**Product and buyer**
- A six-axis palletizing robot arm with a gripper for battery cells.
- The buyer is a rental firm that hires robots to battery plants for weeks at a time. Units move often, strangers program them, and they get knocked.
- Volume: 500 a year.

**Work**
- Carry 120 kg at the flange, gripper included, centred on the flange's axis and up to 200 mm beyond it.
- Reach 2,702 mm from the first axis to the wrist centre, and turn at least 330° about the base.
- Make 10 round trips a minute with 120 kg: a quarter turn, with a 400 mm lift and lower at each end.
- Pick four cells at once, 200 × 58 × 200 mm and 5 kg each, standing at 290 mm centres. Press only on their 58 mm wide sides.
- Tip the cells to a code reader on the way.

**Life on hire**
- At most 850 kg with gripper, for a tail lift.
- Wrist exchanged on site within four hours, without rewiring the arm.
- Running into an end of travel at full speed and load may cost only cheap spares.
- Many sites have no compressed air. Cells stay held if power fails.
- Dusty halls; no oil may drip on cells.

**Must fit**
- Our floor plates: eight M20 bolts in four pairs on a 510 mm circle, and two 20 mm pins 448 mm apart.
- Tools to ISO 9409-1-125.
- Our 400 V cabinet, which holds the drives: one size 24B power connector and two M12 connectors.

**Cost and maker**
- Works cost €25,000 without cabinet; tooling €300,000 in all.
- The maker is a machine builder with its own machine shop, but no gear grinder.

# The design

**What the load asks of each joint**

The load weighs 120 × 9.81 = 1,177 N. I number the axes A1 (base) to A6 (flange). A link of 1,170 mm and a forearm of 1,185 mm, offset by 200 mm, start from a shoulder 330 mm out: 330 + 1,170 + √(1,185² + 200²) = 2,702 mm.

The worst static case for A2 is everything stretched level, with the load 200 mm beyond the flange. The load then hangs 2.81 m out and takes 3,300 Nm. I estimate 3,050 Nm more for the arm itself. A5 sees 1,177 N × (0.24 + 0.20) m = 518 Nm, and so does A4 when the wrist is bent square.

**Holding the shoulder without a balancer**

A gas cylinder could carry half of A2's 6,350 Nm. On a 200 mm crank it would have to push 16 kN, through two more pivots, and a rental fleet would have to check its pressure. I put the money into the drive instead. A 40 Nm motor through a ratio of 249 at 85 % efficiency gives 8,460 Nm, so holding takes 75 %. The drive's limit is twice that.

The motor lies on the joint's axis and drives the reducer directly. Twenty-four M12 screws on a 121 mm radius hold the carrier. At 70 kN preload and a friction of 0.15 they pass 24 × 70 × 0.15 × 0.121 = 30 kNm, against a peak of 16.9 kNm.

**One link arm, on one side**

A forked link would need two bearings in line at each end. A one-sided link needs only the reducer, whose taper roller bearings carry the joint. The load's plane lies 130 mm from A2's joint face, which adds 153 Nm of tilting to a unit that bears 15,000 Nm.

The link is a closed, cored box in aluminium A356 with walls of about 12 mm. Arm housing, forearm, wrist body and head are A356 too. I estimate 100 kg for these castings. In iron they would weigh about 260 kg and push the robot past 850 kg. No axis has to lift the base or the column, so they are ductile iron.

**Motors in the wrist, or behind the elbow**

Three motors behind the elbow would lighten the wrist, but would need nested shafts and bevel gears. The A5 and A6 motors weigh 9 kg together. Even at 2.37 m they cost A2 only 210 Nm, or 2.5 %. So A5's motor lies across the wrist body and A6's sits in the head, each with spur gears to a hollow reducer.

| Axis | Drive gives | Static need |
|---|---|---|
| A3 | 3,400 Nm | 1,930 Nm load, about 650 Nm arm |
| A4, A5 | 740 Nm each | 518 Nm load, a little for the head |
| A6 | 330 Nm | little; covers a load 280 mm off axis |

A4's bearings see 1,524 Nm from the load and about 2,000 Nm with the forearm, against 3,300 Nm. A4 and A5 share one motor type and one pinion, which serves the cost.

A1 gives 3,390 Nm, and 8,140 Nm at peak. Reaching 112°/s in 0.5 s at full reach takes 3,420 Nm for the load alone.

**Ten gears and no gear grinder**

Reducers come complete, so only ten toothed pieces are ours. They are turned and hobbed from 16MnCr5 and case-hardened. Motors run up to 4,500 rpm, so the flanks must be ground; that operation goes to a gear firm.

**Getting cables across six joints**

- A1 and A4 are hollow. Loose wires twist by 185° each way over 569 mm in A1, and by 180° each way over 593 mm in A4.
- A2 and A3 are bridged by conduit loops outside.
- A5's tube has only a 20 mm bore, too short and tight for twisting. The harness lies still in it and crosses the joint in a 795 mm coil round a nylon drum.
- A6 turns 700° in all, so the gripper's 24 V and bus pass a slip ring.

A2's phases carry 28 A on 10 mm² wire. Power, data and gripper bus enter at a gasketed box behind the base.

**Crashes and knocks**

Cast lugs on the link arm meet polyethylene blocks of 34 × 46 × 55 mm at both ends of A2 and A3, 2° beyond the working range. Less its screw holes, a block has 1,407 mm². At 35 MPa it starts to flow at 49 kN. I estimate that it stops A2 at 26 kNm. The reducer passes only the motor's share of that, and bears 42 kNm in an emergency. The estimate leaves out the motor's rotor, whose 1,000 J or so would crush the block almost to its screw heads. Rubber would throw the arm back; a block that flows is simply replaced.

The wrist has its own harness. Five plug pairs part under the arm's rear cover, twelve M8 screws come out, and the wrist leaves whole. Gauges on A1 to A5 and a setting notch on A6 restore the zero positions.

**A gripper without air**

Four electric modules hang at 290 mm pitch under two 1,240 mm aluminium profiles, braced by rails and cross plates. Each closes two rubber-faced jaws on the narrow sides with 400 N. Even if both jaws share that force, a friction of 0.4 holds 160 N against a cell's 49 N, or about 100 N when a turn at 3.14 m reaches full speed within 0.5 s. A brake in each module keeps the grip.

**How it is made**

At 500 sets a year, metal moulds for ten castings up to 1.5 m long don't suit €300,000 of tooling. All ten are sand cast. Base and two wrist covers use drafted patterns with one core; the other seven use core packages. Joint faces have 3 mm of machining stock. Boxes are laser-cut, folded and welded; most gripper pieces are sawn or laser-cut and drilled in jigs.

**Assembly and oil**

The A1 reducer goes into the column, and the column onto the base. The link arm follows with both its reducers, then arm housing, forearm and the bench-built wrist. The main harness is laid into open clamps before the covers close.

Each gearbox is its own oil room with at least two ports. Motors standing in oil have shaft seals, and cable tubes run in lip seals.

**Check against the brief**

- 120 kg, 200 mm beyond the flange: met for holding, at 76 % of rating or less. The suppliers must confirm A2's motor and reducer.
- Reach: met, 2,702 mm. Turn about the base: 370° without a stop, to be checked again with A1's stop in place.
- Ten trips a minute: to be tested. Two quarter turns take 2.6 s and gripping 0.6 s, leaving 0.7 s for each lift or lower. Motor heating at long reach decides, so the effective torques of A1 and A2 over a trip have to be worked out first.
- Four cells, narrow sides, 290 mm pitch: met.
- Tipping to the reader: met by A4 and A5. With A5 bent past about 105°, turning A6 alone can bring the gripper's beam against the forearm, so the program must straighten A5 first. Strangers write these programs, and such a blow could drop or crush cells, so the controller itself must block those poses, in programs and in jogging alike. It may let A5 go beyond 100° either way only while the beam lies within 20° of square across the forearm. The model has only each axis's own range; this lock is still to be written. At 100° the screw heads at the beam's end still clear the forearm by about 47 mm, however A6 is turned.
- 850 kg: 742 kg estimated, to be weighed.
- Wrist in four hours: to be tested.
- End-of-travel crash: missed for A1, which has software limits only and seats for an optional stop, and for A4 and A5, which have no buffers. A1's stop must become standard and A4 and A5 must get stops too, all with blocks sized for full speed and load; that may cost some travel, but A1 must keep its 330°, and A4 must still reach 180° one way, where A5's oil level is read. The seat for A1's optional stop is too weak for this: its four M12 screws hold 4 × 70 × 0.15 = 42 kN, and against that the load alone, with 2,260 J at 3.14 m and full speed, would drive the stop on for 54 mm. A stronger seat and dog have to be worked out, and so has room for blocks at A4 and A5, where the castings leave only a few millimetres. A6 needs no stop: its cables pass a slip ring, so beyond its software limit it just turns on. A2 misses too, as its blocks are too short: 26 kNm slows the stretched arm at 19 rad/s², and the load then tilts A4's bearings with 120 × 19 × 2.81 × 1.295 = 8,300 Nm, against 6,600 Nm in an emergency. A3 misses likewise: its blocks stop it at about 11 kNm, which puts over 7,000 Nm on A4's bearings. Longer blocks have to be worked out for A2, and longer and softer ones for A3, before their drop test.
- No air: met. Grip after power loss: to be tested.
- Dust and oil tightness: to be tested.
- Knocks: not shown; the outside conduit loops need guards or a folded transport pose.
- Floor plate: met for the 510 mm circle and the pins 448 mm apart. Cabinet connectors: met for one 24B and two M12. The buyer must still confirm the spacing within a bolt pair, drawn at 75 mm, and the connectors' pin layout. Tool flange: met for screws, pilot and pin, but the slip ring's socket stands 7 mm out of the face, so a tool needs an open middle. For a tool that is closed there, the slip ring must come out: it is held by three screws, and its lead unplugs under the head's cover.
- Works cost and tooling: not costed; quotes have to be in before release. No balancer, shared wrist drives and sand patterns serve them.
- No gear grinder: met by buying in the flank grinding.

The model that follows doesn't yet have the added stops or the longer blocks. I won't release it until they are in.

design.py (build123d, millimetres) builds the pieces and their assembly, and ends with product, the parts list, where each made piece names the folder of its shop programs. Its other words: bodies: what moves as one, the first standing still; joins: how the copies of a body hold; joints: a tree, each at 0 in the pose drawn; stops: copies that meet at the end of a range; couples: gears, screws, belts and cables; order: each copy with the way it comes from, and how far; show: about six seconds of the product at work; stands: false if it is held, hung or bolted down; mounted: what a wall, door or bench holds; part_of: the larger machine; carries: the load of its use; yearly: how many are made in a year; spec: the ratings, loads, sizes and flows of such a product; drives: what moves each axis; tools: tool points with their payload; harnesses: wires and cables with their ends, holds and runs, cut to length. Part 1 of 4:

FILE: design.py
"""Six-axis handling robot, 120 kg at 2,702 mm, with a gripper for four prismatic cells."""

import contextlib
import functools
import math
from dataclasses import dataclass

from build123d import *


# ---------------------------------------------------------------- Axes
# Each link has its own frame on its axis: x forward, y to the robot's left, z up.
SHOULDER_OUT, SHOULDER_UP = 330, 570
LINK_LENGTH = 1170
FOREARM_OFFSET, FOREARM_LENGTH = 200, 1185
FLANGE_DROP = 240
POSE = {"A1": -4.5, "A2": -119, "A3": 101, "A4": 0, "A5": 108, "A6": 0}
RANGE = {"A1": (-185, 185), "A2": (-140, 60), "A3": (-95, 171), "A4": (-180, 180), "A5": (-125, 125), "A6": (-350, 350)}
SPEED = {"A1": 112, "A2": 107, "A3": 114, "A4": 150, "A5": 129, "A6": 219}

FRAME = {"base": Rot(0, 0, -90)}
FRAME["column"] = FRAME["base"] * Rot(0, 0, POSE["A1"])
FRAME["link"] = FRAME["column"] * Pos(SHOULDER_OUT, 0, SHOULDER_UP) * Rot(0, POSE["A2"] + 90, 0)
FRAME["arm"] = FRAME["link"] * Pos(0, 0, LINK_LENGTH) * Rot(0, POSE["A3"] - 90, 0)
FRAME["forearm"] = FRAME["arm"] * Pos(FOREARM_LENGTH, 0, FOREARM_OFFSET) * Rot(POSE["A4"], 0, 0)
FRAME["head"] = FRAME["forearm"] * Rot(0, POSE["A5"] - 90, 0)
FRAME["tool"] = FRAME["head"] * Pos(0, 0, -FLANGE_DROP) * Rot(0, 0, -POSE["A6"])

X, Y, Z, ZERO = Vector(1, 0, 0), Vector(0, 1, 0), Vector(0, 0, 1), Vector(0, 0, 0)
STOCK = 3  # machining stock on castings
LEAD_IN = 0.5
SLIP = 0.04  # a pilot's clearance, taken off the spigot


# ---------------------------------------------------------------- Sketches and features
def facing(at, way):
    """The plane through a point that looks along way."""
    return Plane(Vector(at), x_dir=Y if abs(way.X) > 0.99 else (X - way * way.X).normalized(), z_dir=way)


def polar(r, degrees):
    return r * math.cos(math.radians(degrees)), r * math.sin(math.radians(degrees))


def both(size):
    return -size, size


def ring(plane, r, count, height=0, start=None):
    """Evenly spaced points on a circle; they straddle the plane's x axis unless start is given."""
    start = 180 / count if start is None else start
    return [plane.from_local_coords((*polar(r, start + k * 360 / count), height)) for k in range(count)]


def profile(plane, corners):
    """A sketch through corners (u, v), or (u, v, radius) where they are rounded."""
    with BuildSketch(plane) as sketch:
        Polygon(*[c[:2] for c in corners], align=None)
        for u, v, radius in (c for c in corners if len(c) == 3):
            fillet(sketch.vertices().sort_by_distance((u, v, 0))[0], radius)
    return sketch.sketch


def oblong(u0, u1, v0, v1, radius=0):
    return [(u, v, radius) if radius else (u, v) for u, v in ((u0, v0), (u1, v0), (u1, v1), (u0, v1))]


def across(axis, at):
    """The sketch plane across an axis: (y, z) for x, (x, z) for y, (x, y) for z."""
    return {"x": Plane.YZ.offset(at), "y": Plane.XZ.offset(-at), "z": Plane.XY.offset(at)}[axis]


def prism(axis, start, end, corners, edge=0):
    """A profile extruded along an axis, with both rims rounded by edge."""
    way = {"x": X, "y": Y, "z": Z}[axis]
    with BuildPart() as part:
        extrude(profile(across(axis, start), corners), end - start, dir=way)
        if edge:
            ends = part.faces().filter_by(Axis(ZERO, way))
            fillet([e for face in ends for e in face.edges()], edge)
    return part.part


def lofted(axis, sections, ruled=False):
    """A solid through sections (place along the axis, corners)."""
    return Solid.make_loft([profile(across(axis, at), corners).face().outer_wire() for at, corners in sections], ruled)


def turned(corners, at=ZERO, way=Z):
    """A profile (radius, height) revolved about the line through at."""
    plane = facing(at, way)
    with BuildPart() as part:
        revolve(profile(Plane(plane.origin, x_dir=plane.x_dir, z_dir=-plane.y_dir), corners), Axis(plane.origin, way))
    return part.part


def rod(d, at, way, length):
    return Solid.make_cylinder(d / 2, length, facing(at, way))


def sleeve(bore, d, z0, z1, at=ZERO, way=Z):
    return turned(oblong(bore / 2, d / 2, z0, z1), at, way)


def cut(*tools):
    add(list(tools), mode=Mode.SUBTRACT)


def keep(tool):
    add(tool, mode=Mode.INTERSECT)


def blend(radius):
    """Rounds the edges that the last feature has made where it meets the piece."""
    fillet(edges(Select.NEW), radius)


PITCH = {3: 0.5, 4: 0.7, 5: 0.8, 6: 1, 8: 1.25, 10: 1.5, 12: 1.75, 16: 2, 20: 2.5}
CLEAR = {3: 3.4, 4: 4.5, 5: 5.5, 6: 6.6, 8: 9, 10: 11, 12: 13.5, 16: 17.5, 20: 22}
TAP_DRILL = {3: 2.5, 4: 3.3, 5: 4.2, 6: 5, 8: 6.8, 10: 8.5, 12: 10.2, 16: 14}
WASHER = {8: (8.4, 16, 1.6), 10: (10.5, 20, 2), 12: (13, 24, 2.5)}  # ISO 7089: bore, outside, thickness
COUNTERBORE = {4: 8, 5: 10, 6: 11, 8: 15, 10: 18, 12: 20, 16: 28}
POINT = math.tan(math.radians(20))  # a 140 degree drill's cone, per mm of radius


@dataclass
class Holes:
    """Holes that open toward way. kind: drill, sink, ream, tap (depth is the thread's), or spot (flat bottom at the points, depth above them)."""
    name: str
    kind: str
    d: float
    depth: float
    way: Vector
    points: list
    through: bool = False
    point: float = POINT
    fine: float = 0  # the pitch of a fine thread
    unreamed: float = 1  # how far the drill goes beyond a reamer

    @property
    def pitch(self):
        return self.fine or PITCH.get(self.d, 0)

    @property
    def drill(self):
        if self.kind == "tap":
            return self.d - self.fine if self.fine else TAP_DRILL[self.d]
        return round(self.d - 0.2, 2) if self.kind == "ream" else self.d

    @property
    def drilled(self):
        return self.depth + (0 if self.through else {"tap": 2.5 * self.pitch, "ream": self.unreamed}.get(self.kind, 0))

    def tools(self):
        r, core = self.d / 2, self.drill / 2
        if self.kind == "spot":
            return [rod(self.d, p, self.way, self.depth) for p in self.points]
        if self.kind == "sink":
            return [turned([(0, 0), (self.d, 0), (r, -r), (r, -self.depth), (0, -self.depth)], p, self.way) for p in self.points]
        if self.through:
            return [rod(self.d, p, -self.way, self.depth) for p in self.points]
        step = [(core, -self.depth), (core, -self.drilled)] if self.drilled > self.depth else []
        tool = turned([(0, 0), (r, 0), (r, -self.depth), *step, (0, -self.drilled - core * self.point)])
        return [facing(p, self.way).location * tool for p in self.points]


@dataclass
class Bore:
    """A round seat or faced land: its floor is at at, and it opens toward way. core: the hole that is there before."""
    name: str
    d: float
    depth: float
    way: Vector
    at: Vector
    core: float = 0
    fit: bool = False  # finished to H7, with a lead-in
    spigot: float = 0  # diameter of a spigot that is left standing

    def tools(self):
        r = self.d / 2
        if self.spigot:
            return [sleeve(self.spigot, self.d, 0, self.depth, self.at, self.way)]
        mouth = [(r, self.depth - LEAD_IN), (r + LEAD_IN, self.depth)] if self.fit else [(r, self.depth)]
        return [turned([(0, 0), (r, 0), *mouth, (0, self.depth)], self.at, self.way)]


@dataclass
class LeadIn:
    """The chamfer on the far mouth of a seat that is bored right through."""
    name: str
    d: float
    way: Vector
    at: Vector

    def tools(self):
        return [turned([(0, -LEAD_IN), (self.d / 2, -LEAD_IN), (self.d / 2 + LEAD_IN, 0), (0, 0)], self.at, self.way)]


@dataclass
class Pocket:
    """A milled oblong with round corners, centred on at. face: it reaches past the metal all round."""
    name: str
    length: float
    width: float
    radius: float
    depth: float
    way: Vector
    at: Vector
    face: bool = False

    def tools(self):
        tool = prism("z", 0, self.depth, oblong(-self.length / 2, self.length / 2, -self.width / 2, self.width / 2, self.radius))
        return [facing(self.at, self.way).location * tool]


@dataclass
class BackFace:
    """Cuts of a disc cutter, whose underside lies at the points: screw seats behind a flange, or a groove in a bore."""
    name: str
    d: float
    width: float
    way: Vector
    points: list
    bore: float = 0

    def tools(self):
        return [rod(self.d, p, self.way, self.width) for p in self.points]


@dataclass
class Notch:
    """A 90 degree mastering notch in the face at at, which looks toward way."""
    name: str
    length: float
    along: Vector
    way: Vector
    at: Vector
    depth: float = 1.5

    def tools(self):
        return [Plane(self.at, self.along, self.way).location * prism("x", -self.length / 2, self.length / 2, [(0, -self.depth), (self.depth + 1, 1), (-self.depth - 1, 1)])]


def machine(features):
    cut(*[tool for feature in features for tool in feature.tools()])


def shifted(points, by):
    return [Vector(p) + by for p in points]


# ---------------------------------------------------------------- Drives
@dataclass(frozen=True)
class Bolts:
    count: int
    size: int
    radius: float
    grip: float  # from the screw's seat to the joint face
    length: int
    washers: bool = False  # where the seat is cast aluminium

    @property
    def thread(self):
        return self.length - self.grip - (WASHER[self.size][2] if self.washers else 0) + 2 * PITCH[self.size]


@dataclass(frozen=True)
class Reducer:
    """A cycloidal reducer. Its case's joint face is z = 0, and the carrier looks along +z."""
    rated: float
    tilting: float  # the moment that its main bearings carry in service; they bear twice that in an emergency stop
    ratio: float
    kg: float
    radius: float
    thick: float
    pilot: float
    pilot_long: float
    carrier: float
    proud: float
    case_bolts: Bolts
    carrier_bolts: Bolts
    tube: float = 0  # the cable tube of a hollow one
    bevel: float = 1  # on the pilot's end; A2's reaches into the dome of its oil chamber, and leaves both oil ports open

    @property
    def face(self):
        return self.thick + self.proud

    @property
    def dowel(self):
        return 8 if self.carrier > 140 else 5

    @property
    def case_dowel(self):
        return 8 if self.pilot > 200 else 5


# Types, ratios and inner sizes of the reducers
REDUCER = {
    "A1": Reducer(3900, 20000, 37, 88, 208, 71, 336, 30, 300, 7, Bolts(16, 16, 192, 25, 45), Bolts(12, 16, 122, 23, 45), 80),
    "A2": Reducer(8500, 15000, 249, 88, 191, 47, 320, 76, 284, 7, Bolts(28, 12, 178, 47, 70), Bolts(24, 12, 121, 26, 45), bevel=12),
    "A3": Reducer(3400, 7000, 201, 42, 150, 50, 244, 44, 220, 7, Bolts(24, 10, 138, 50, 70), Bolts(20, 10, 97, 24, 40, True)),
    "A4": Reducer(800, 3300, 59, 17.5, 98, 60, 160, 46, 144, 6, Bolts(28, 6, 91, 53, 65), Bolts(8, 12, 42, 20, 40, True), 40),
    "A5": Reducer(750, 1700, 71, 8, 90, 34, 144, 16, 124, 6, Bolts(20, 6, 82, 27, 40), Bolts(12, 8, 48, 13, 25, True), 25),
    "A6": Reducer(400, 1400, 47, 8, 80, 54, 128, 10, 112, 6, Bolts(24, 6, 73, 47, 60), Bolts(12, 6, 48, 6.5, 16), 25),
}
CASE_CHAMFER = 2
RECESS = 4  # depth of the seat that centres a carrier
WIDE_SEAT_PLAY = 0.16  # on the case seats of A1 to A3, which the gantry circles with an end mill
DRAIN_PORT = 138
FACE_SEALS = {"A1": (8, DRAIN_PORT), "A2": (144, 0), "A3": (110, 0)}  # where oil passes a carrier's face: what its O-ring surrounds, and how far off the axis


@dataclass(frozen=True)
class Motor:
    """An AC servo motor with brake and resolver. Its flange is z = 0, and its shaft points along +z."""
    kw: float  # without pause, at 3,000 rpm
    rated: float  # Nm at stall without pause; for the seconds of a move it gives them up to its top speed
    kg: float
    side: float
    body: float
    cap: float
    cap_long: float
    pilot: float
    bolts: Bolts
    shaft: float
    shaft_long: float
    key: float
    sockets: tuple  # power, then resolver: (plug, middle of the mouth, way out)
    peak: float = 2.4  # its drive's current limit, in rated torques
    seal: int = 0  # outside of the DIN 3760 seal in the pilot of a motor that stands in its gearbox's oil; A1's stands dry

    @property
    def long_stack(self):
        """The main axes' motors carry their brake round the resolver in a wide cap, so that the stack fills the frame"""
        return self.cap > 0.9 * self.side


MOTOR = {
    "A1": Motor(4.5, 20, 16, 130, 168, 122, 47, 110, Bolts(4, 8, 75, 15, 30), 24, 45, 8, (("M23 6", (86, 18, -168), Z), ("M17 9", (86, -18, -168), Z))),
    # The arm has no weight balancer: A2's motor and reducer are sized to carry it stretched out with its full load
    "A2": Motor(7.3, 40, 36, 170, 235, 154, 55, 130, Bolts(4, 12, 100, 21, 35), 32, 58, 10, (("M40 6", (111, 22, -238), Z), ("M17 9", (105, -22, -238), Z)), peak=2, seal=52),
    "A3": Motor(3.8, 20, 19, 120, 244, 112, 50, 95, Bolts(4, 8, 68, 15, 30), 24, 55, 8, (("M23 6", (82, 4, -250), (0, -0.8, 0.6)), ("M17 9", (82, -28, -268), (0, -0.8, 0.6))), seal=40),
    "A4": Motor(1.4, 5.5, 5.5, 100, 120, 70, 30, 70, Bolts(4, 6, 57.5, 11, 20), 16, 20, 5, (("Mini-Fit 2x3", (16, 41, -127), X), ("Micro-Fit 2x5", (16, -41, -127), X)), seal=35),
    "A6": Motor(1, 3.4, 3.5, 80, 130, 44, 30, 60, Bolts(4, 5, 45, 9, 16), 16, 20, 5, (("Mini-Fit 2x3", (0, 31, -142), -Z), ("Micro-Fit 2x5", (0, -31, -142), -Z)), seal=35),
}
MOTOR["A5"] = MOTOR["A4"]  # their sockets lie on the rear shield, right under the cover
EFFICIENCY = 0.85
TOP_RPM = 4500  # the axes' top speeds take 3,435 (A5) to 4,440 rpm (A2)
ROUND_SOCKET = {"M17 9": 21, "M23 6": 27, "M40 6": 40}
KEY_HIGH = {5: 2, 8: 3, 10: 3}  # DIN 6885, above the shaft


@dataclass(frozen=True)
class Train:
    """The spur stage in front of a hollow reducer: teeth from the wheel to the pinion, and the hub that carries the wheel."""
    module: float
    teeth: tuple
    wide: float
    hub: float
    hub_long: float
    spigot: float
    bolts: Bolts

    @property
    def centres(self):
        return [self.module * (2 * sum(self.teeth[:k]) - self.teeth[0] + self.teeth[k]) / 2 for k in range(len(self.teeth))]

    @property
    def reach(self):
        return self.centres[-1]


# Spur stages
TRAIN = {
    "A1": Train(2.5, (108, 20), 25, 128, 40, 92, Bolts(8, 8, 55, 14, 25)),
    "A4": Train(2, (76, 28), 16, 72, 70, 48, Bolts(6, 5, 30, 9, 16)),
    "A5": Train(2, (63, 41, 41, 28), 16, 56, 25, 33, Bolts(6, 5, 22, 9, 16)),
    "A6": Train(1.5, (80, 32), 16, 56, 28, 33, Bolts(6, 5, 22, 9, 16)),
}
BACKLASH = 0.05  # taken off each gear's teeth
# Bore, flange, its thickness, length. The tubes are fast in the carriers, but for A6's, which is pressed into the head.
TUBE = {"A1": (72, 90, 3, 185), "A4": (34, 47, 3, 179), "A5": (20, 32, 3, 104), "A6": (20, 35.06, 7, 115)}
SEAL_LEAD, SEAL_SLOPE = {25: 2.5, 40: 3, 80: 4.5}, 20  # DIN 3760: a shaft's lead-in on the diameter, and its angle
SEAL_TRACK = 28  # the length of a tube's end that is induction-hardened and plunge-ground
A6_TUBE_TOP, A6_SEAL_DEEP = -114, 8
# A buffer is a block of polyethylene that flows at 35 MPa, and is changed after a crash. With 120 kg at top speed A2 (2,330 J) shortens it by 57 %
# and ends at 26 kNm, A3 (655 J) by 21 % and at 11 kNm; the reducers bear five times their rating in an emergency stop, 42 and 17 kNm
BUFFER_WIDE, BUFFER_HIGH, BUFFER_LONG, BUFFER_GRIP = 34, 46, 55, 10
BUFFER_SCREWS = [Vector(-4, y) for y in both(12)]
CONDUIT = {"Shoulder": (32, 42.4), "Elbow": (26, 34.5)}  # bore, and outside as clamped
CLAMP_LONG, CLAMP_WIDE, CLAMP_HIGH, CLAMP_PITCH = 86, 30, 66, 66  # DIN 3015-1, group 6


@dataclass(frozen=True)
class Abutment:
    """A cast arc beside a reducer, with a buffer on each end that a lug of the link arm presses squarely against it"""
    centre: Vector
    meets: tuple  # the lug's two angles about y, 2 degrees beyond the axis's range
    lug: float  # the lug's thickness
    inner: float
    outer: float  # to its flat back
    root: float
    top: float
    foot: tuple = ()  # outer radius and top of a foot that runs on under both buffers

    @property
    def seats(self):
        middle = Vector(0, self.top + BUFFER_HIGH / 2 + 1, self.inner + BUFFER_WIDE / 2 + 1)
        return [
            Plane(self.centre + (middle + X * side * (self.lug / 2 + BUFFER_LONG)).rotate(Axis.Y, turn), Z.rotate(Axis.Y, turn), (X * -side).rotate(Axis.Y, turn))
            for turn, side in zip(self.meets, (1, -1))
        ]

    def arc(self, outer, top, past):
        with BuildPart() as part:
            add(turned([(self.inner, self.root), (self.inner, top, 3), (outer, top, 3), (outer, self.root)], self.centre, Y))
            for seat in self.seats:
                split(bisect_by=seat.offset(past), keep=Keep.BOTTOM)
        return part.part

    def form(self, stock=0):
        out = (self.seats[0].x_dir + self.seats[1].x_dir).normalized()
        body = self.arc(self.outer + 20, self.top - stock, 0).split(facing(self.centre + out * self.outer, out), Keep.BOTTOM)
        return [body, *([self.arc(*self.foot, BUFFER_LONG)] if self.foot else [])]

    def holes(self):
        return [Holes("buffer screws", "tap", 5, 12, seat.z_dir, [seat.from_local_coords(p) for p in BUFFER_SCREWS]) for seat in self.seats]


# ---------------------------------------------------------------- Outer forms
FOOT_HIGH, BASE_TOP = 27, 171
DUCT_BACK, DUCT_HALF, DUCT_TOP = -295, 118, 243
STOP_SEAT = 255
A1_NOTCH = Vector(-238, 0, STOP_SEAT)


def foot_outline(inset):
    quarter = [(249 - inset, 0, 900), (234 - inset, 170 - inset / 2, 50), (170 - inset / 2, 234 - inset, 50)]
    return [(*tuple(Vector(u, v).rotate(Axis.Z, turn))[:2], r) for turn in (0, 90, 180, 270) for u, v, r in quarter]


@functools.cache
def base_form():
    with BuildPart() as part:
        add(turned([(0, 20), (242, 20), (241, 28), (216, 54, 40), (196, BASE_TOP + STOCK), (0, BASE_TOP + STOCK)]))
        scallop = lofted("z", [(20, [(216, -50, 30), (216, 50, 30), (270, 105), (270, -105)]), (140, [(206, -52, 30), (206, 52, 30), (270, 116), (270, -116)])], True)
        cut(*[Rot(0, 0, turn) * scallop for turn in (45, 135, 225, 315)])
        add(lofted("z", [(-STOCK, foot_outline(0)), (FOOT_HIGH - 4, foot_outline(1.5)), (FOOT_HIGH, foot_outline(5))], True))
        with BuildPart():
            add(lofted("z", [(-STOCK, oblong(DUCT_BACK - STOCK, -150, -DUCT_HALF - 5, DUCT_HALF + 5, 8)), (DUCT_TOP, oblong(DUCT_BACK - STOCK, -150, -DUCT_HALF, DUCT_HALF, 8))], True))
            track = [(-214, -100, 10), (-262, -104, 20), (-296, 0, 250), (-262, 104, 20), (-214, 100, 10), (-246, 0, 210)]  # seat of the optional A1 stop
            extrude(profile(across("z", DUCT_TOP), track[::-1]), STOP_SEAT + STOCK - DUCT_TOP, taper=3)
            extrude(profile(across("z", DUCT_TOP), oblong(A1_NOTCH.X - 20, A1_NOTCH.X + 8, -9, 9, 4)), STOP_SEAT + STOCK - DUCT_TOP, taper=3)
            cut(turned([(0, BASE_TOP - 3), (214, BASE_TOP - 3), (217, 260), (0, 260)]))
    return part.part


SHOULDER = Vector(SHOULDER_OUT, 0, SHOULDER_UP)
RING_R, RING_FOOT, DECK = 208, 245, 335
KERB_R, KERB_TOP, A1_SEAL_TOP = 56, 350, 344  # the kerb keeps what lies on the deck from the A1 tube's seal
DRUM_R, BOWL_R, DRUM_FACE, BOWL_FLOOR = 165, 146, -80, -50
CHEEK_FACE = -64  # as cast, 7 clear of the heads of the A2 case screws
DOG_PAD, RING_BOSS = Vector(RING_R + 6, 0, 300), Vector(-32, -194, 326)
# The cheek sweeps from the shoulder drum down to the ring: its left edge (x, y) at each height.
CHEEK = {
    310: [(-178, 60), (-128, 150), (0, 200), (140, 160), (300, 105), (520, 20)],
    410: [(-95, 60), (-50, 152), (70, 196), (200, 172), (330, 130), (530, 45)],
    520: [(15, 55), (55, 148), (150, 178), (260, 152), (370, 114), (550, 40)],
    640: [(135, 35), (165, 108), (235, 126), (320, 106), (410, 76), (570, 12)],
    760: [(235, -10), (262, 48), (315, 58), (380, 44), (450, 22), (590, -30)],
}


def neck(inset):
    """The shoulder drum and its cheek, or with an inset the room inside."""
    wires = []
    for z, edge in CHEEK.items():
        inward = [(1.4, 0), (1, -0.8), (0, -1), (-0.3, -1), (-0.3, -1), (0, -1)]
        points = [Vector(x + inset * u, y + inset * v, z) for (x, y), (u, v) in zip(edge, inward)]
        back = [points[-1], Vector(points[-1].X, -120, z), Vector(points[0].X - 40, -120, z), points[0]]
        wires.append(Wire([Edge.make_spline(points), *(Edge.make_line(a, b) for a, b in zip(back, back[1:]))]))
    r = DRUM_R - inset
    rear, front = (Vector(SHOULDER_OUT, SHOULDER_UP) + Vector(*polar(r, turn)) for turn in (134, -62))
    with BuildPart() as part:
        with BuildSketch(across("y", BOWL_FLOOR + STOCK if inset else CHEEK_FACE)):
            with BuildLine():
                ThreePointArc(front, (SHOULDER_OUT + r, SHOULDER_UP), rear)
                Polyline(rear, (-165 + 2.4 * inset, 322 + inset), (172, 322 + inset), (262, 366 + inset), front)
            make_face()
        extrude(amount=-300)
        keep(Solid.make_loft(wires))
        if not inset:
            fillet([e for e in part.faces().filter_by(GeomType.BSPLINE).edges() if e.center().Z > 450], 9)
    return part.part


TOWER = Vector(*polar(TRAIN["A1"].reach, 150))
TOWER_TOP = 455
SHELF_TOP = 460
SHELF_PADS = [(-268, -122), (-202, -122), (-205, -8)]
COLUMN_CLAMP = Pos(-45, -150, 415) * Rot(0, 0, -35) * Rot(0, 30, 0) * Pos(0, 0, -CLAMP_HIGH / 2)


@functools.cache
def column_form():
    with BuildPart() as part:
        add(neck(0))
        cut(prism("z", 300, 760, [(-300, -150), (125, -150), (125, 62, 70), (-300, 62)]))  # the well that the harness rises in
        add(turned([(0, RING_FOOT - STOCK), (RING_R, RING_FOOT - STOCK), (RING_R, DECK - 8, 18), (130, DECK), (0, DECK)]))
        fillet([e for e in part.edges(Select.NEW) if e.center().Y > 70], 8)
        add(rod(2 * DRUM_R - 6, SHOULDER + Y * (DRUM_FACE - STOCK), Y, 24))
        add(turned([(0, DECK), (KERB_R + 1, DECK), (KERB_R, KERB_TOP, 2), (0, KERB_TOP)]))
        # A1 motor tower, with the guard round the motor's cables
        add(turned([(0, 290), (44, 290), (54, 325), (54, TOWER_TOP - 45, 20), (66, TOWER_TOP - 20), (0, TOWER_TOP - 20)], TOWER))
        add(Pos(TOWER) * prism("z", TOWER_TOP - 26, TOWER_TOP + STOCK, oblong(-68, 68, -68, 68, 16)))
        with BuildPart():
            add(Pos(TOWER) * prism("z", 362, 462, [(20, 0), (20, 112, 6), (-60, 112, 50), (-112, 50, 50), (-112, -20, 6), (-20, -20)], 4))
            cut(Pos(TOWER) * prism("z", 372, 480, [(40, -40), (40, 102), (-56, 102, 42), (-102, 46, 42), (-102, -40)], 4))
        # fork pocket pads with their ribs, a round boss, the pad for the dog of the optional A1 stop, and the ear of the A1 gauge
        for side in (-1, 1):
            add([prism("y", side * 170, side * (RING_R + 10), oblong(x - 27, x + 27, 274, 314, 6)) for x in (-68, 68)])
            blend(3)
            add(prism("y", side * 180, side * (RING_R + 3), oblong(-50, 50, 280, 308, 4)))
            add(prism("z", 278, 292, [(-165, side * 115), (-140, side * 208, 25), (140, side * 208, 25), (165, side * 115)], 4))
        add(turned([(0, -30), (19, -30), (16, 6, 2), (0, 6)], RING_BOSS, Vector(0, *polar(1, 150))))
        add(Pos(DOG_PAD) * prism("x", -24, 0, oblong(-44, 44, -15, 15, 5)))
        add(prism("y", -14, 14, [(-200, STOP_SEAT + 6), (A1_NOTCH.X - 13, STOP_SEAT + 6, 4), (A1_NOTCH.X - 13, STOP_SEAT + 18, 4), (-200, STOP_SEAT + 20)], 3))
        blend(3)
        # the bracket of the converter box, and the foot of the conduit clamp
        add(prism("y", -129, -115, [(-125, 320), (-158, 296), (-296, SHELF_TOP - 36, 20), (-296, SHELF_TOP - 8), (-190, SHELF_TOP - 8), (-190, 385, 30)]))
        add(prism("z", TOWER_TOP - 22, TOWER_TOP - 6, [(-216, -8), (-194, -8), (-170, 30), (-200, 30)]))
        add([rod(26, (x, y, SHELF_TOP - 30), Z, 30 + STOCK) for x, y in SHELF_PADS])
        add(COLUMN_CLAMP * lofted("z", [(-84, oblong(-18, 20, -38, 48, 8)), (STOCK, oblong(-16, 16, -44, 44, 8))], True))
        add(SHOULDER_STOP.form())
        cut(turned([(0, BOWL_FLOOR + STOCK), (BOWL_R, BOWL_FLOOR + STOCK, 8), (BOWL_R, 260), (0, 260)], SHOULDER, Y))  # the A2 motor's bowl
        fillet(part.edges(Select.NEW).sort_by_distance(SHOULDER + Vector(0, 200, BOWL_R))[0], 5)
    return part.part


ELBOW = Vector(0, 0, LINK_LENGTH)
HUB_R, TOP_R = 193, 151
HUB_FACE, TOP_FACE = -130, -188
LINK_WALL = 12
OUTER_BOW = [(-215, -204), (600, -380), (1345, -251)]  # (z, y) of three points on each face's arc
INNER_BOW = [(-215, -134), (700, -224), (1345, -192)]


def bow(inset):
    """The slab between the link arm's two bowed faces."""
    with BuildPart() as part:
        with BuildSketch(across("x", -220)):
            with BuildLine():
                outer = ThreePointArc(*[(y + inset, z) for z, y in OUTER_BOW])
                inner = ThreePointArc(*[(y - inset, z) for z, y in INNER_BOW])
                Line(outer @ 0, inner @ 0)
                Line(outer @ 1, inner @ 1)
            make_face()
        extrude(amount=440, dir=X)
    return part.part


def beam(inset):
    """The waisted, bowed beam of the link arm, or with an inset the room inside."""
    flank = 2300  # radius of the hollow flanks, which touch both hubs
    a, b = flank + HUB_R, flank + TOP_R
    z = (a * a - b * b + LINK_LENGTH**2) / (2 * LINK_LENGTH)
    with BuildPart() as part:
        centre = Vector(math.sqrt(a * a - z * z), z)
        top = Vector(0, LINK_LENGTH)
        p, q = centre * ((HUB_R - inset) / a), top + (centre - top) * ((TOP_R - inset) / b)
        with BuildSketch(across("y", -100)):
            with BuildLine():
                ThreePointArc((-p.X, p.Y), (0, inset - HUB_R), p)
                ThreePointArc(p, (centre.X - flank - inset, z), q)
                ThreePointArc(q, (0, LINK_LENGTH + TOP_R - inset), (-q.X, q.Y))
                ThreePointArc((-q.X, q.Y), (flank + inset - centre.X, z), (-p.X, p.Y))
            make_face()
        extrude(amount=320, dir=-Y)
        keep(bow(inset))
        outer = part.faces().sort_by_distance((0, -420, 600))[0]
        chamfer(outer.edges(), 30 - inset / 2, 48 - inset, reference=outer)
        fillet(part.faces().sort_by_distance((0, -200, 600))[0].edges(), 10 - inset / 2)
        if not inset:
            fillet(part.faces().sort_by_distance((0, -420, 600))[0].edges(), 12)
    return part.part


LOW_FLOOR, HIGH_FLOOR = -262, -268  # floors of the two conduit pockets
HUB_DOME = (112, 92, 8)  # the swelling round A2 in the lower pocket: radius at its foot and top, height
FLAT = -340  # the two flats for a dress pack
LOW_POCKET_END, HIGH_POCKET_END = 192, 1028
LINK_BOSSES = [(x, z) for x in (-56, 56) for z in (528, 657)]
BOSS_TOP = -393
LUG_ANGLE, ELBOW_LUG_ANGLE, EAR_ANGLE = 53, 143, 50
SHOULDER_STOP = Abutment(SHOULDER, (RANGE["A2"][1] + 92 + LUG_ANGLE, RANGE["A2"][0] + 88 - LUG_ANGLE), 40, 200, 268, -54, -184, (235, -124))
ELBOW_STOP = Abutment(ZERO, (ELBOW_LUG_ANGLE + 92 - RANGE["A3"][0], ELBOW_LUG_ANGLE + 88 - RANGE["A3"][1]), 60, 156, 198, -66, -184)


def link_hollows(grow):
    """The conduit pockets, the two flats, and the trough in each face of the link arm."""
    def low(g):
        return [(-146 - g, -56 - g, 10), (146 + g, -56 - g, 10), (138 + g, 35, 150), (52 + g, LOW_POCKET_END + g, 18), (-52 - g, LOW_POCKET_END + g, 18), (-138 - g, 35, 150)]

    def high(g):
        return [(-52 - g, HIGH_POCKET_END - g, 14), (52 + g, HIGH_POCKET_END - g, 14), (108 + g, 1200, 110), (70 + g, 1274 + g, 8), (-70 - g, 1274 + g, 8), (-108 - g, 1200, 110)]

    def flat(square_end, round_end):
        """Its back is rounded off, so that the wall stays even round its corners."""
        half = 64 + grow
        return prism("y", -400, FLAT + grow, [(-half, square_end, 3 + grow), (-half, round_end, 58 + grow), (half, round_end, 58 + grow), (half, square_end, 3 + grow)], grow)

    floor, (foot, top, high_by) = LOW_FLOOR + grow, HUB_DOME
    trough = Edge.make_three_point_arc((0, -134, 270), (0, -169, 620), (0, -149, 960))
    return [
        lofted("y", [(floor, low(grow)), (-400, low(grow + 8))], True) - turned([(0, floor + 1), (foot, floor + 1), (top, floor - high_by, 20), (0, floor - high_by)], ZERO, Y),
        lofted("y", [(HIGH_FLOOR + grow, high(grow)), (-400, high(grow + 8))], True),
        rod(110 + 2 * grow, (0, -421, 280), Z, 600),
        Solid.sweep(Face(Wire.make_circle(65 + grow, facing(trough @ 0, trough % 0))), trough),
        flat(290 + grow, 222 - grow),
        flat(930 - grow, 998 + grow),
    ]


@functools.cache
def link_form():
    with BuildPart() as part:
        add(beam(0))
        add(turned([(0, HUB_FACE + STOCK), (HUB_R - 3, HUB_FACE + STOCK), (HUB_R - 3, -168), (HUB_R - 16, -212), (0, -212)], ZERO, Y))
        add(turned([(0, TOP_FACE + STOCK), (TOP_R - 3, TOP_FACE + STOCK), (TOP_R - 3, -213), (TOP_R - 9, -228), (0, -228)], ELBOW, Y))
        cut(*link_hollows(0))
        add([turned([(0, 362), (15, 362), (12, STOCK - BOSS_TOP), (0, STOCK - BOSS_TOP)], (x, 0, z), -Y) for x, z in LINK_BOSSES])
        blend(4)
        lug = prism("x", *both(SHOULDER_STOP.lug / 2), [(-225, 176), (-225, 205, 12), (-174, 233, 12), (-136, 233, 8), (-136, 176)], 5)
        add([Rot(0, side * LUG_ANGLE, 0) * lug for side in (-1, 1)])
        lug = prism("x", *both(ELBOW_STOP.lug / 2), [(-254, 130), (-254, 156, 10), (-214, 192, 12), (-137, 192, 6), (-137, 157, 5), (-192, 157), (-192, 130)], 3)
        add(Pos(ELBOW) * Rot(0, ELBOW_LUG_ANGLE, 0) * lug)  # A3 stop lug
        add(Pos(ELBOW) * Rot(0, EAR_ANGLE, 0) * prism("x", -14, 14, [(-228, 128), (-222, 176, 8), (-190, 176, 4), (-190, 128)], 3))
    return part.part


A4_AXIS = Vector(0, 0, FOREARM_OFFSET)
COLLAR_R, COLLAR_FACE = 99, 330
ELBOW_R, ELBOW_BOWL_R, ELBOW_FACE, ELBOW_FLOOR = 128, 110, -135, -107
CASE_SIDE = 178
BACK = facing((-48, 0, FOREARM_OFFSET), Vector(-1, 0.2, 0.75).normalized())  # the slanted joint face of the rear cover
PAD_TOP, PAD_PLACES = 338, (76, 254)
LEDGE_SIDE = -112
ARM_PLUGS = [Vector(250, CASE_SIDE + 8, 218), Vector(266, CASE_SIDE + 12, 177)]
A4_DRAIN = Vector(268, -20, 88)
BLIND_BOSS = Vector(138, CASE_SIDE + 12, 181)  # a fixing point over the dry motor room, which a screw keeps clean


def trunk(inset):
    """The arm housing round A4 and the A4 drive's case on its left, or with an inset the room inside."""
    rows = [(-150, -102, 100, 110, 312, 48), (90, -104, 100, 108, 313, 56), (235, -102, 100, 103, 305, 80), (322, -96, 96, 104, 296, 95)]
    with BuildPart() as part:
        add(lofted("x", [(x, oblong(y0 + inset, y1 - inset, z0 + inset, z1 - inset, r - inset)) for x, y0, y1, z0, z1, r in rows]))
        case = [(0, 114 + inset, 18), (CASE_SIDE - 3 - inset, 114 + inset, 18), (CASE_SIDE + 3 - inset, 160, 40), (CASE_SIDE - 8 - inset, 256 - inset, 18), (0, 256 - inset, 18)]
        add(prism("x", -140, 294 - inset, case, 14))
        blend(8)
    return part.part


@functools.cache
def arm_form():
    with BuildPart() as part:
        add(trunk(0))
        add(rod(2 * COLLAR_R, A4_AXIS + X * 298, X, COLLAR_FACE + STOCK - 298))
        with BuildPart():  # the web from the elbow drum up to the trunk
            add(prism("y", -98, 120, [(-129, 195), (-129, -8), (-70, -98), (76, -98), (278, 135, 40), (278, 195)]))
            keep(prism("x", -150, 300, [(-97, -120), (-42, -120), (-30, 98, 62), (150, 116), (150, 200), (-97, 200)]))
            cut(prism("y", -110, -70, [(118, -22, 4), (238, 116, 10), (66, 116, 10)], 3))
        add(turned([(0, ELBOW_FACE - STOCK), (ELBOW_R, ELBOW_FACE - STOCK), (ELBOW_R - 2, -32, 7), (0, -32)], ZERO, Y))
        add(prism("y", LEDGE_SIDE - STOCK, -60, [(90, 184, 6), (240, 184, 6), (240, 250, 6), (303, 250, 4), (303, 272, 4), (90, 272, 6)]))
        add(ELBOW_STOP.form(STOCK))
        add([turned([(0, -20), (16, -20), (13.5, STOCK), (0, STOCK)], seat, Y) for seat in (*ARM_PLUGS, BLIND_BOSS)])
        add(turned([(0, -30), (17, -30), (15, 0, 2), (0, 0)], A4_DRAIN, -Z))
        add([prism("z", 280, PAD_TOP + STOCK, oblong(x - 15, x + 15, -49, 49, 5)) for x in PAD_PLACES])
        blend(4)
        split(bisect_by=BACK.offset(STOCK), keep=Keep.BOTTOM)
    return part.part


TUBE_ROOT, TUBE_END, TUBE_R = -793, -397, 91
SCOOP_ANGLES = range(30, 360, 60)
SCOOP_END = TUBE_END - 19


def scoops():
    """The six screw pockets at the forearm's front end."""
    with BuildPart() as part:
        add(prism("z", -33, 33, [(-555, 112), (-505, 65, 40), (SCOOP_END + 30, 65), (SCOOP_END + 30, 112)]))
        fillet([e for e in part.edges() if abs(e.center().Z) > 30 and e.center().Y < 100 and e.center().X < SCOOP_END], 16)
        split(bisect_by=Plane.YZ.offset(SCOOP_END), keep=Keep.BOTTOM)
    return [Rot(turn, 0, 0) * part.part for turn in SCOOP_ANGLES]


@functools.cache
def forearm_form():
    with BuildPart() as part:
        add(turned([(0, TUBE_ROOT - STOCK), (97, TUBE_ROOT - STOCK), (TUBE_R, -470), (TUBE_R, TUBE_END + STOCK), (0, TUBE_END + STOCK)], ZERO, X))
        cut(*scoops())
        fillet([e for e in part.edges(Select.NEW) if e.center().X < SCOOP_END - 1], 2)
        add(Pos(X * TUBE_ROOT) * prism("y", -13, 13, [(-STOCK, -88), (-STOCK, -118), (4, -118, 4), (34, -88)]))  # holder of the A4 gauge
        add(Pos(X * TUBE_ROOT) * prism("y", -13, 13, [(-STOCK, 88), (-STOCK, 109), (26, 109, 20), (52, 88)]))  # ear opposite it
    return part.part


NOSE_R, WRIST_LEFT, WRIST_RIGHT = 90, 85, -92
WRIST_PILOT = 122
COVER_BACK, COVER_CROWN = -312, 160
SNOUT_TOP, STEP_RIM = -40, 8


def snout(radius, foot, gap):
    """The head's snout with the step that lets it swing past the A5 gears, or with a gap its room in the wrist body.
    The step's rim is rounded, so that the cheek which carries A5 has a fillet at its root."""
    with BuildPart() as part:
        add(rod(2 * radius, Z * foot, Z, SNOUT_TOP + 2 * gap - foot))
        cut(prism("x", -100, 100, [(32 + gap, 0), (34 + gap, gap - 112, 8 - gap), (100, gap - 115), (100, 0)]))
        fillet([e for e in part.edges(Select.NEW) if e.center().Z < SNOUT_TOP - 1], STEP_RIM + gap)
    return part.part


def wrist_outline(inset, back, corner):
    return [(back + inset, inset - 97, corner - inset), (NOSE_R - inset, inset - 88, NOSE_R - 1 - inset), (NOSE_R - inset, 88 - inset, NOSE_R - 1 - inset), (back + inset, 97 - inset, corner - inset)]


@functools.cache
def wrist_form():
    with BuildPart() as part:
        extrude(profile(across("y", WRIST_RIGHT - STOCK), wrist_outline(0, -420, 30)), WRIST_LEFT - WRIST_RIGHT + 2 * STOCK, dir=Y)
        fillet(part.faces().sort_by(Axis.Y)[0].edges(), 22)
        keep(turned([(0, TUBE_END - STOCK), (TUBE_R, TUBE_END - STOCK), (TUBE_R, -358, 20), (150, -290), (150, 100), (0, 100)], ZERO, X))
        blend(10)
        add(rod(WRIST_PILOT + 2 * STOCK, X * (TUBE_END - 6 - STOCK), X, 10))
        # room for the A5 reducer's case, whose seat runs out into a hollow at the cheek's root, and for the head at both ends of its swing
        cut(turned([(0, 33), (90.5, 33), (91.5, 37), (109, 37, 22), (122, -8, 30), (186, -100), (0, -100)], ZERO, Y))
        with BuildPart(mode=Mode.PRIVATE) as swing:
            add(prism("z", -300, 0, [(-91, -150), (91, -150), (91, 5.5, 8), (-91, 5.5, 8)]))
            add(snout(SNOUT_R + 3, -300, 2))
            cut(rod(2 * NOSE_R + 1, (0, 3, 0), Y, 100))
        cut(*[Rot(0, end - 90, 0) * swing.part for end in (-126, 126)])
    return part.part


def gear_cover_body(inset):
    """The long cover with its roof ridge, or with an inset the room inside."""
    with BuildPart() as part:
        add(lofted("y", [(y, wrist_outline(inset + lean, COVER_BACK, 70)) for y, lean in ((WRIST_LEFT - STOCK - inset, -0.2), (122, 4), (COVER_CROWN + 4, 13))]))
        keep(prism("x", -330, 110, [(60, -110), (COVER_CROWN - 32 - inset, -110), (COVER_CROWN - inset, 0, 60), (COVER_CROWN - 32 - inset, 110), (60, 110)]))
        crown = [e for e in part.edges() if e.center().Y > 120 and e.length > 1 and sum(f.geom_type == GeomType.BSPLINE for f in part.faces() if e in f.edges()) == 1]
        fillet(crown, 12 - inset)
    return part.part


MOTOR_COVER_CROWN = -118


def motor_cover_body(inset):
    with BuildPart() as part:
        add(lofted("y", [(y, oblong(-328 + inset + lean, -186 - inset - lean, inset + lean - 80, 80 - inset - lean, 34 - inset)) for y, lean in ((WRIST_RIGHT + STOCK + inset, 0), (MOTOR_COVER_CROWN - 2, 5))], True))
        keep(prism("x", -340, -170, [(-70, -90), (MOTOR_COVER_CROWN + 9 + inset, -90), (MOTOR_COVER_CROWN + inset, 0, 60), (MOTOR_COVER_CROWN + 9 + inset, 90), (-70, 90)]))
    return part.part

HEAD_SIDE, SNOUT_R, SNOUT_FACE = -146, 80, -167
PARTING = facing((0, -20, 95), Vector(0, *polar(1, 151)))  # the head's cover parts on a slant


@functools.cache
def head_block(inset):
    rows = [(STOCK, 81, -170, 90, 76), (-62, 86, -170, 99, 52), (HEAD_SIDE + inset, 69, -170, 90, 26)]
    with BuildPart() as part:
        add(lofted("y", [(y, [(inset - half, z0, 5), (half - inset, z0, 5), (half - inset, z1 - inset, r - inset), (inset - half, z1 - inset, r - inset)]) for y, half, z0, z1, r in rows]))
        fillet(part.faces().sort_by(Axis.Y)[0].edges(), 4.5)
    return part.part


@functools.cache
def head_form():
    with BuildPart() as part:
        add(head_block(0))
        keep(turned([(0, SNOUT_FACE), (SNOUT_R - 2, SNOUT_FACE), (175, -122), (175, 120), (0, 120)]))
        with BuildPart():
            add(snout(SNOUT_R, SNOUT_FACE - STOCK, 0))
            cut(rod(2 * NOSE_R + 8, ZERO, Y, 100))
    return part.part


# ---------------------------------------------------------------- Seats of the drives
# Each reducer's frame in the link that holds its case, and in the link that holds its carrier.
CASE_ON = {
    "A1": ("column", facing(Z * RING_FOOT, -Z)),
    "A2": ("link", facing(Y * HUB_FACE, Y)),
    "A3": ("link", facing(ELBOW + Y * TOP_FACE, Y)),
    "A4": ("arm", facing(A4_AXIS + X * COLLAR_FACE, X)),
    "A5": ("forearm", facing(Y * 36, -Y)),
    "A6": ("head", facing(Z * SNOUT_FACE, -Z)),
}
CARRIER_ON = {
    "A1": ("base", CASE_ON["A1"][1]),
    "A2": ("column", facing(SHOULDER + Y * HUB_FACE, Y)),
    "A3": ("arm", facing(Y * TOP_FACE, Y)),
    "A4": ("forearm", facing(X * (COLLAR_FACE - FOREARM_LENGTH), X)),
    "A5": ("head", CASE_ON["A5"][1]),
    "A6": ("tool", facing(Z * (SNOUT_FACE + FLANGE_DROP), -Z)),
}
A4_MOTOR = A4_AXIS + Vector(225, *polar(TRAIN["A4"].reach, -8))
A5_MOTOR = Vector(-TRAIN["A5"].reach, 46, 0)
A6_MOTOR = Vector(0, -TRAIN["A6"].reach, -107)
MOTOR_ON = {
    "A1": ("column", Plane(TOWER + Z * TOWER_TOP, Y, -Z)),
    "A2": ("column", Plane(SHOULDER + Y * BOWL_FLOOR, -X, -Y)),
    "A3": ("arm", Plane(Y * ELBOW_FLOOR, X, -Y)),
    "A4": ("arm", Plane(A4_MOTOR, -Y, X)),
    "A5": ("forearm", Plane(A5_MOTOR, -X, Y)),
    "A6": ("head", Plane(A6_MOTOR, -Y, -Z)),
}


def case_seat(axis, deep, core, unreamed=1):
    unit, plane = REDUCER[axis], CASE_ON[axis][1]
    bolts, way = unit.case_bolts, plane.z_dir
    return [
        Bore(f"{axis} case face", 2 * unit.radius + 4, STOCK + 1, way, plane.origin, core),
        Bore(f"{axis} case seat", unit.pilot + (WIDE_SEAT_PLAY if unit.pilot > 200 else 0), deep, way, plane.origin - way * deep, core, fit=True),
        Holes(f"{axis} case screws", "tap", bolts.size, bolts.thread, way, ring(plane, bolts.radius, bolts.count)),
        Holes(f"{axis} case dowel", "ream", unit.case_dowel, unit.case_dowel + 1, way, ring(plane, bolts.radius, 1, start=0), unreamed=unreamed),
    ]


def carrier_seat(axis, land, core, unreamed=1):
    unit, plane = REDUCER[axis], CARRIER_ON[axis][1].offset(REDUCER[axis].face)
    bolts, way = unit.carrier_bolts, -plane.z_dir
    return [
        Bore(f"{axis} carrier face", land, STOCK + 1, way, plane.origin + way * RECESS, core),
        Bore(f"{axis} carrier seat", unit.carrier, RECESS, way, plane.origin, core, fit=True),
        Holes(f"{axis} carrier screws", "drill", CLEAR[bolts.size], bolts.grip + STOCK, way, ring(plane, bolts.radius, bolts.count), True),
        Holes(f"{axis} dowel", "ream", unit.dowel, unit.dowel + 1, way, ring(plane, bolts.radius, 1, start=0), unreamed=unreamed),
    ]


def carrier_heads(axis):
    unit = REDUCER[axis]
    return ring(CARRIER_ON[axis][1], unit.carrier_bolts.radius, unit.carrier_bolts.count, unit.face + unit.carrier_bolts.grip)


def motor_seat(axis, deep, core=None):
    motor, plane = MOTOR[axis], MOTOR_ON[axis][1]
    return [
        Bore(f"{axis} motor seat", motor.pilot, deep, -plane.z_dir, plane.offset(deep).origin, core or motor.pilot - 2 * STOCK, fit=True),
        Holes(f"{axis} motor screws", "tap", motor.bolts.size, motor.bolts.thread, -plane.z_dir, motor_feet(axis)),
    ]


def motor_seat_in_line(axis, deep):
    """The seat of a motor on the joint's axis, bored from the carrier's side in one set-up with the carrier's seat."""
    pilot, plane = MOTOR[axis].pilot, MOTOR_ON[axis][1]
    return [
        Bore(f"{axis} motor seat", pilot, deep, plane.z_dir, plane.offset(-1).origin, pilot - 2 * STOCK, fit=True),
        LeadIn(f"{axis} motor seat", pilot, -plane.z_dir, plane.origin),
        motor_seat(axis, deep)[1],
    ]


def motor_feet(axis):
    return ring(MOTOR_ON[axis][1], MOTOR[axis].bolts.radius, 4)


def motor_land(axis):
    """The land and the four feet that a motor stands on in a narrow room."""
    plane, pilot = MOTOR_ON[axis][1], MOTOR[axis].pilot
    return [Bore(f"{axis} motor face", pilot + 10, STOCK + 1, -plane.z_dir, plane.origin, pilot - 2 * STOCK), *[Bore(f"{axis} motor foot", 18, STOCK + 1, -plane.z_dir, p) for p in motor_feet(axis)]]


def motor_relief(axis):
    plane, motor = MOTOR_ON[axis][1], MOTOR[axis]
    with BuildPart() as part:
        add(plane.location * prism("z", -6, 1.5, oblong(*[-motor.side / 2 - 3, motor.side / 2 + 3] * 2, 10)))
        cut(*[rod(d, p - plane.z_dir * 7, plane.z_dir, 10) for d, p in [(motor.pilot + 8, plane.origin), *[(15, p) for p in motor_feet(axis)]]])
    return part.part


def seated(name, size, depth, spot, way, points, through=False, above=10):
    """Tapped holes in spot faces."""
    return [Holes(f"{name} spot face", "spot", spot, above, way, points), Holes(name, "tap", size, depth, way, points, through)]


# Mastering, with A1 to A6 at 0, -90, 90, 0, 90 and 0 degrees: a probe pushes the pin of a gauge on one link into a notch that moves with the other.
# A1's notch is in the base, those of A2 to A5 are in the reducers' dowelled cases. On A6 a setting pin is laid into the notches of case and flange
GAUGE_REACH, GAUGE_GAP = 14, 1  # from a gauge's seat to its drawn-back pin, and on to the face that is notched
CASE_NOTCH = {"A2": (154, 22), "A3": (285, 25), "A4": (270, None), "A5": (230, 16), "A6": (180, 47)}  # angle, and height on the rim; none: on the chamfer


def case_notch(axis):
    unit, (turn, high) = REDUCER[axis], CASE_NOTCH[axis]
    out = X.rotate(Axis.Z, turn)
    if high:
        return Notch(f"{axis} notch", 14, Z, out, out * unit.radius + Z * high)
    return Notch(f"{axis} notch", 14, (Z - out).normalized(), (Z + out).normalized(), out * (unit.radius - CASE_CHAMFER / 2) + Z * (unit.thick - CASE_CHAMFER / 2))


def gauge_seat(axis):
    """The link that holds an axis's gauge, and the plane that the gauge stands on."""
    if axis == "A1":
        return "column", facing(A1_NOTCH, Z).offset(GAUGE_REACH + GAUGE_GAP)
    (link, plane), notch = CARRIER_ON[axis], case_notch(axis)
    return link, Plane(plane.location * facing(notch.at, notch.way).location).offset(GAUGE_REACH + GAUGE_GAP)


def gauge_port(axis, above=10):
    seat = gauge_seat(axis)[1]
    return seated(f"{axis} gauge", 8, GAUGE_REACH + 3, 18, seat.z_dir, [seat.origin], True, above)


def plug_ports(name, depth, spot, way, points, above=10):
    """Ports for screw plugs DIN 908 M12 x 1.5."""
    return [Holes(f"{name} spot face", "spot", spot, above, way, points), Holes(name, "tap", 12, depth, way, points, True, fine=1.5)]


def fixture_holes(points, way, thick, sunk):
    """Holes for the screws that hold a casting to its fixture, sunk from the ways that are faced over them"""
    seats = [Holes("fixture screw seats", "drill", 22, deep, side, points if side == way else shifted(points, way * -thick), point=0.6) for side, deep in sunk]
    return [*seats, Holes("fixture screws", "drill", 6.8, thick, way, points, True)]


def cored(form, rooms):
    with BuildPart() as part:
        add(form)
        for room in rooms:
            cut(room)
    return part.part


def clamp_screws(place, height=0):
    return [(place * Pos(0, side * CLAMP_PITCH / 2, height)).position for side in (-1, 1)]


# ---------------------------------------------------------------- Base
ANCHORS = [Vector(*polar(255, corner + side * 8.5), FOOT_HIGH - 1) for corner in (45, 135, 225, 315) for side in (-1, 1)]
BASE_ROOF = 143
BOX_POSTS = [Vector(DUCT_BACK, y, z) for y in (-105, 105) for z in (45, 205)]
BASE_PLUG, BASE_TIE, BASE_EARTH = Vector(197, 0, 152), Vector(-150, 0, BASE_ROOF + 1), Vector(-148, -58, BASE_ROOF + 1)
EARTH_BOLT = Vector(-275, -96, DUCT_TOP - 1)
EARTH_BAR, BAR_SCREWS = facing((-228, 0, 160), -X), [X * side for side in both(48)]
BASE_FIXTURE = ring(Plane.XY, 90, 6, BASE_TOP + STOCK)
BASE_CUTS = [
    *fixture_holes(BASE_FIXTURE, Z, BASE_TOP + STOCK - BASE_ROOF, [(Z, 11)]),
    Pocket("foot", 560, 500, 40, STOCK + 1, -Z, Vector(-27, 0, 0), face=True),
    Holes("carrier screw seats", "spot", 28, 4, -Z, carrier_heads("A1")),
    Holes("locating pins", "ream", 20, 14, -Z, [Vector(side * 224, 0, 0) for side in (-1, 1)]),
    *seated("tie post", 6, 12, 14, -Z, [BASE_TIE]),
    *seated("earth screw", 8, 14, 20, -Z, [BASE_EARTH]),
    *carrier_seat("A1", 398, 76),
    Holes("anchor seats", "spot", 40, 12, Z, ANCHORS),
    Holes("anchor bolts", "drill", CLEAR[20], FOOT_HIGH + 1, -Z, shifted(ANCHORS, Z * (1 - FOOT_HIGH)), True),
    Holes("oil way", "drill", 8, 16, Z, [Vector(DRAIN_PORT, 0, BASE_TOP - RECESS)]),
    *seated("earth bolt", 8, 14, 20, Z, [EARTH_BOLT], above=16),
    # As sold, A1 has software limits only; the optional sliding stop is bolted on here, and its dog to the column
    Pocket("A1 stop seat", 84, 232, 12, STOCK + 1, Z, Vector(-252, 0, STOP_SEAT)),
    Holes("A1 stop screws", "tap", 12, 18, Z, [Vector(*polar(264, 180 + turn), STOP_SEAT) for turn in (-15, -5, 5, 15)]),
    Notch("A1 notch", 64, X, Z, A1_NOTCH - X * 18),
    *seated("earth bar", 5, 10, 16, -X, [EARTH_BAR.from_local_coords(p) for p in BAR_SCREWS], above=4),
    Pocket("connector face", 270, 270, 10, 7, -X, Vector(DUCT_BACK, 0, 122), face=True),
    Holes("box posts", "tap", 6, 14, -X, BOX_POSTS),
    Pocket("drain plug flat", 30, 112, 12, 37, Z, BASE_PLUG + Vector(15, 0, -13)),
    Holes("drain plug", "tap", 12, 13, X, [BASE_PLUG], fine=1.5),
    Holes("drain", "drill", 8, BASE_PLUG.X - DRAIN_PORT, X, [BASE_PLUG]),
]


def base_room(past=0):
    """The room under the A1 reducer and the cable duct; past lengthens its three mouths."""
    with BuildPart() as part:
        add(turned([(0, -STOCK - 1 - past), (203, -STOCK - 1 - past), (203, 30), (181, BASE_ROOF, 10), (38, BASE_ROOF), (38, BASE_TOP + STOCK), (38 - past / 10, BASE_TOP + STOCK + 1 + past), (0, BASE_TOP + STOCK + 1 + past)]))
        add(prism("y", -92, 92, [(DUCT_BACK - 25 - past, 22), (-150, 22), (-150, 134), (-229, 134, 12), (-229, 222, 12), (DUCT_BACK - 25 - past, 222)], 10))
    return part.part


@functools.cache
def base_casting():
    return cored(base_form(), [base_room()])


def make_base():
    with BuildPart() as part:
        add(base_casting())
        machine(BASE_CUTS)
    return part.part


# ---------------------------------------------------------------- Rotating column
GEAR_ROOF, A1_BEARING_FLOOR = 316, 340
A1_BEARING, A1_BEARING_SPAN = (40, 68, 15), 72  # 6008; at rated torque the lower one carries 1.4 kN
A1_BEARING_TOP = A1_BEARING_SPAN + A1_BEARING[2]
COLUMN_TIE, COLUMN_PLUG = Vector(0, 63, 444), Vector(55, -130, DECK - 3)
RING_FIXTURE = [Vector(x, y, 292) for x in (-128, 128) for y in (-192, 192)]  # holes in the ribs
DRUM_FIXTURE = ring(facing(SHOULDER + Y * (DRUM_FACE - STOCK), -Y), 96, 4, start=0)
COLUMN_CUTS = [
    *fixture_holes(RING_FIXTURE, Z, 16, []),
    *fixture_holes(DRUM_FIXTURE, -Y, BOWL_FLOOR - DRUM_FACE + 2 * STOCK, [(-Y, 12), (Y, 6)]),
    *case_seat("A1", 32, 330, unreamed=0),
    Bore("A1 tube seal", 100, KERB_TOP - GEAR_ROOF, -Z, Z * KERB_TOP, 94, fit=True),
    Pocket("A1 motor face", 144, 144, 12, STOCK + 1, Z, TOWER + Z * TOWER_TOP),
    *motor_seat("A1", 6, 60),
    Bore("input shaft bearings", 68, TOWER_TOP - 6 - A1_BEARING_FLOOR, Z, TOWER + Z * A1_BEARING_FLOOR, 60, fit=True),
    BackFace("retaining ring groove", 71, 2.6, Z, [TOWER + Z * (A1_BEARING_FLOOR + A1_BEARING_TOP)], bore=68),  # DIN 472
    *seated("converter box", 6, 14, 30, Z, [Vector(x, y, SHELF_TOP) for x, y in SHELF_PADS]),
    *plug_ports("A1 fill plug", 17, 22, Z, [COLUMN_PLUG]),
    *gauge_port("A1"),
    Holes("A1 dog screws", "tap", 12, 18, X, [DOG_PAD + Y * y for y in (-33, -11, 11, 33)]),
    *carrier_seat("A2", 328, 124, unreamed=0),
    *SHOULDER_STOP.holes(),
    *gauge_port("A2", 32),
    *seated("tie post", 6, 15, 14, -Y, [COLUMN_TIE], True),
    Bore("bowl floor", 268, STOCK + 1, Y, SHOULDER + Y * BOWL_FLOOR, 124),
    *motor_seat_in_line("A2", 27),
    *[Holes("fork pocket screws", "tap", 12, 18, Y * side, [Vector(x, side * (RING_R + 10), 294) for x in (-80, -56, 56, 80)]) for side in (-1, 1)],
    Bore("clamp foot", 96, STOCK + 1, Plane(COLUMN_CLAMP).z_dir, COLUMN_CLAMP.position),
    Holes("clamp screws", "tap", 6, 13, Plane(COLUMN_CLAMP).z_dir, clamp_screws(COLUMN_CLAMP)),
]


@functools.cache
def column_rooms():
    """The rooms inside; here and in the other castings their mouths run on as the prints of their cores."""
    with BuildPart() as hollow:
        add(neck(17))
        cut(prism("z", 300, 760, [(-300, -150), (141, -150), (141, 76, 84), (-300, 76)]), rod(104, TOWER + Z * 300, Z, 160))
        cut(rod(2 * DRUM_R - 24, SHOULDER - Y * 60, Y, 300) & prism("y", -70, 300, [(200, 760), (600, 760), (600, 300), (450, 300)]))
    return [
        hollow.part, rod(124, SHOULDER - Y * 120, Y, 100),
        rod(84, (60, 18, 485), Vector(*polar(1, 25)), 110),  # way for the A2 motor's cables
        turned([(0, 210), (165, 210), (165, 280), (158, GEAR_ROOF, 8), (47, GEAR_ROOF), (47, KERB_TOP - 6), (52, KERB_TOP + 1), (52, 375), (0, 375)]),
        rod(60, TOWER + Z * 280, Z, 210),
    ]


@functools.cache
def column_casting():
    return cored(column_form(), column_rooms())


def make_column():
    with BuildPart() as part:
        add(column_casting())
        machine(COLUMN_CUTS)
    return part.part


# ---------------------------------------------------------------- Link arm
LOW_CLAMP = Plane((0, LOW_FLOOR + 1, 168), Z, -Y).location
HIGH_CLAMP = Plane((0, HIGH_FLOOR + 1, 1052), Z, -Y).location
# Every gearbox has at least two ports: oil is drained and pumped in at the lowest, and an upper one vents it and shows the level.
# A2 is served with the link arm upright; A3 is drained with A2 at 0, and levelled with A2 at -68 degrees
LINK_PLUGS = [
    facing(centre + Vector(0, y, r).rotate(Axis.Y, turn), Z.rotate(Axis.Y, turn))
    for centre, y, r, turn in ((ZERO, -201, 176, 180), (ZERO, -201, HUB_R - 5, -68), (ELBOW, -243, TOP_R - 8, 90), (ELBOW, -243, TOP_R - 8, -90))
]
LINK_FIXTURE = [Vector(0, -136, 218).rotate(Axis.Y, side * LUG_ANGLE) for side in (-1, 1)] + [ELBOW + Vector(0, -190, 164).rotate(Axis.Y, EAR_ANGLE)]
DRESS_HOLES = [Vector(x, y, z) for x in (-29, 29) for y, z in ((-337, 211), (-340, 1009))]
LINK_CUTS = [
    *fixture_holes(LINK_FIXTURE, Y, 80, []),
    *[feature for seat in LINK_PLUGS for feature in plug_ports("oil plug", 32, 22, seat.z_dir, [seat.origin], above=20)],
    *case_seat("A2", 16, 314, unreamed=0),
    *case_seat("A3", 16, 238, unreamed=0),
    *[Pocket("clamp seat", 95, 39, 11, 4, -Y, clamp.position) for clamp in (LOW_CLAMP, HIGH_CLAMP)],
    Holes("clamp screws", "tap", 6, 13, -Y, clamp_screws(LOW_CLAMP) + clamp_screws(HIGH_CLAMP)),
    *seated("load bosses", 10, 18, 28, -Y, [Vector(x, BOSS_TOP, z) for x, z in LINK_BOSSES]),
    Holes("dress pack flats", "tap", 8, 12, -Y, [Vector(x, FLAT, z) for x in (-14, 14) for z in (262, 958)], True),
    *seated("earth and dress pack holes", 6, 10, 14, -Y, DRESS_HOLES),
]
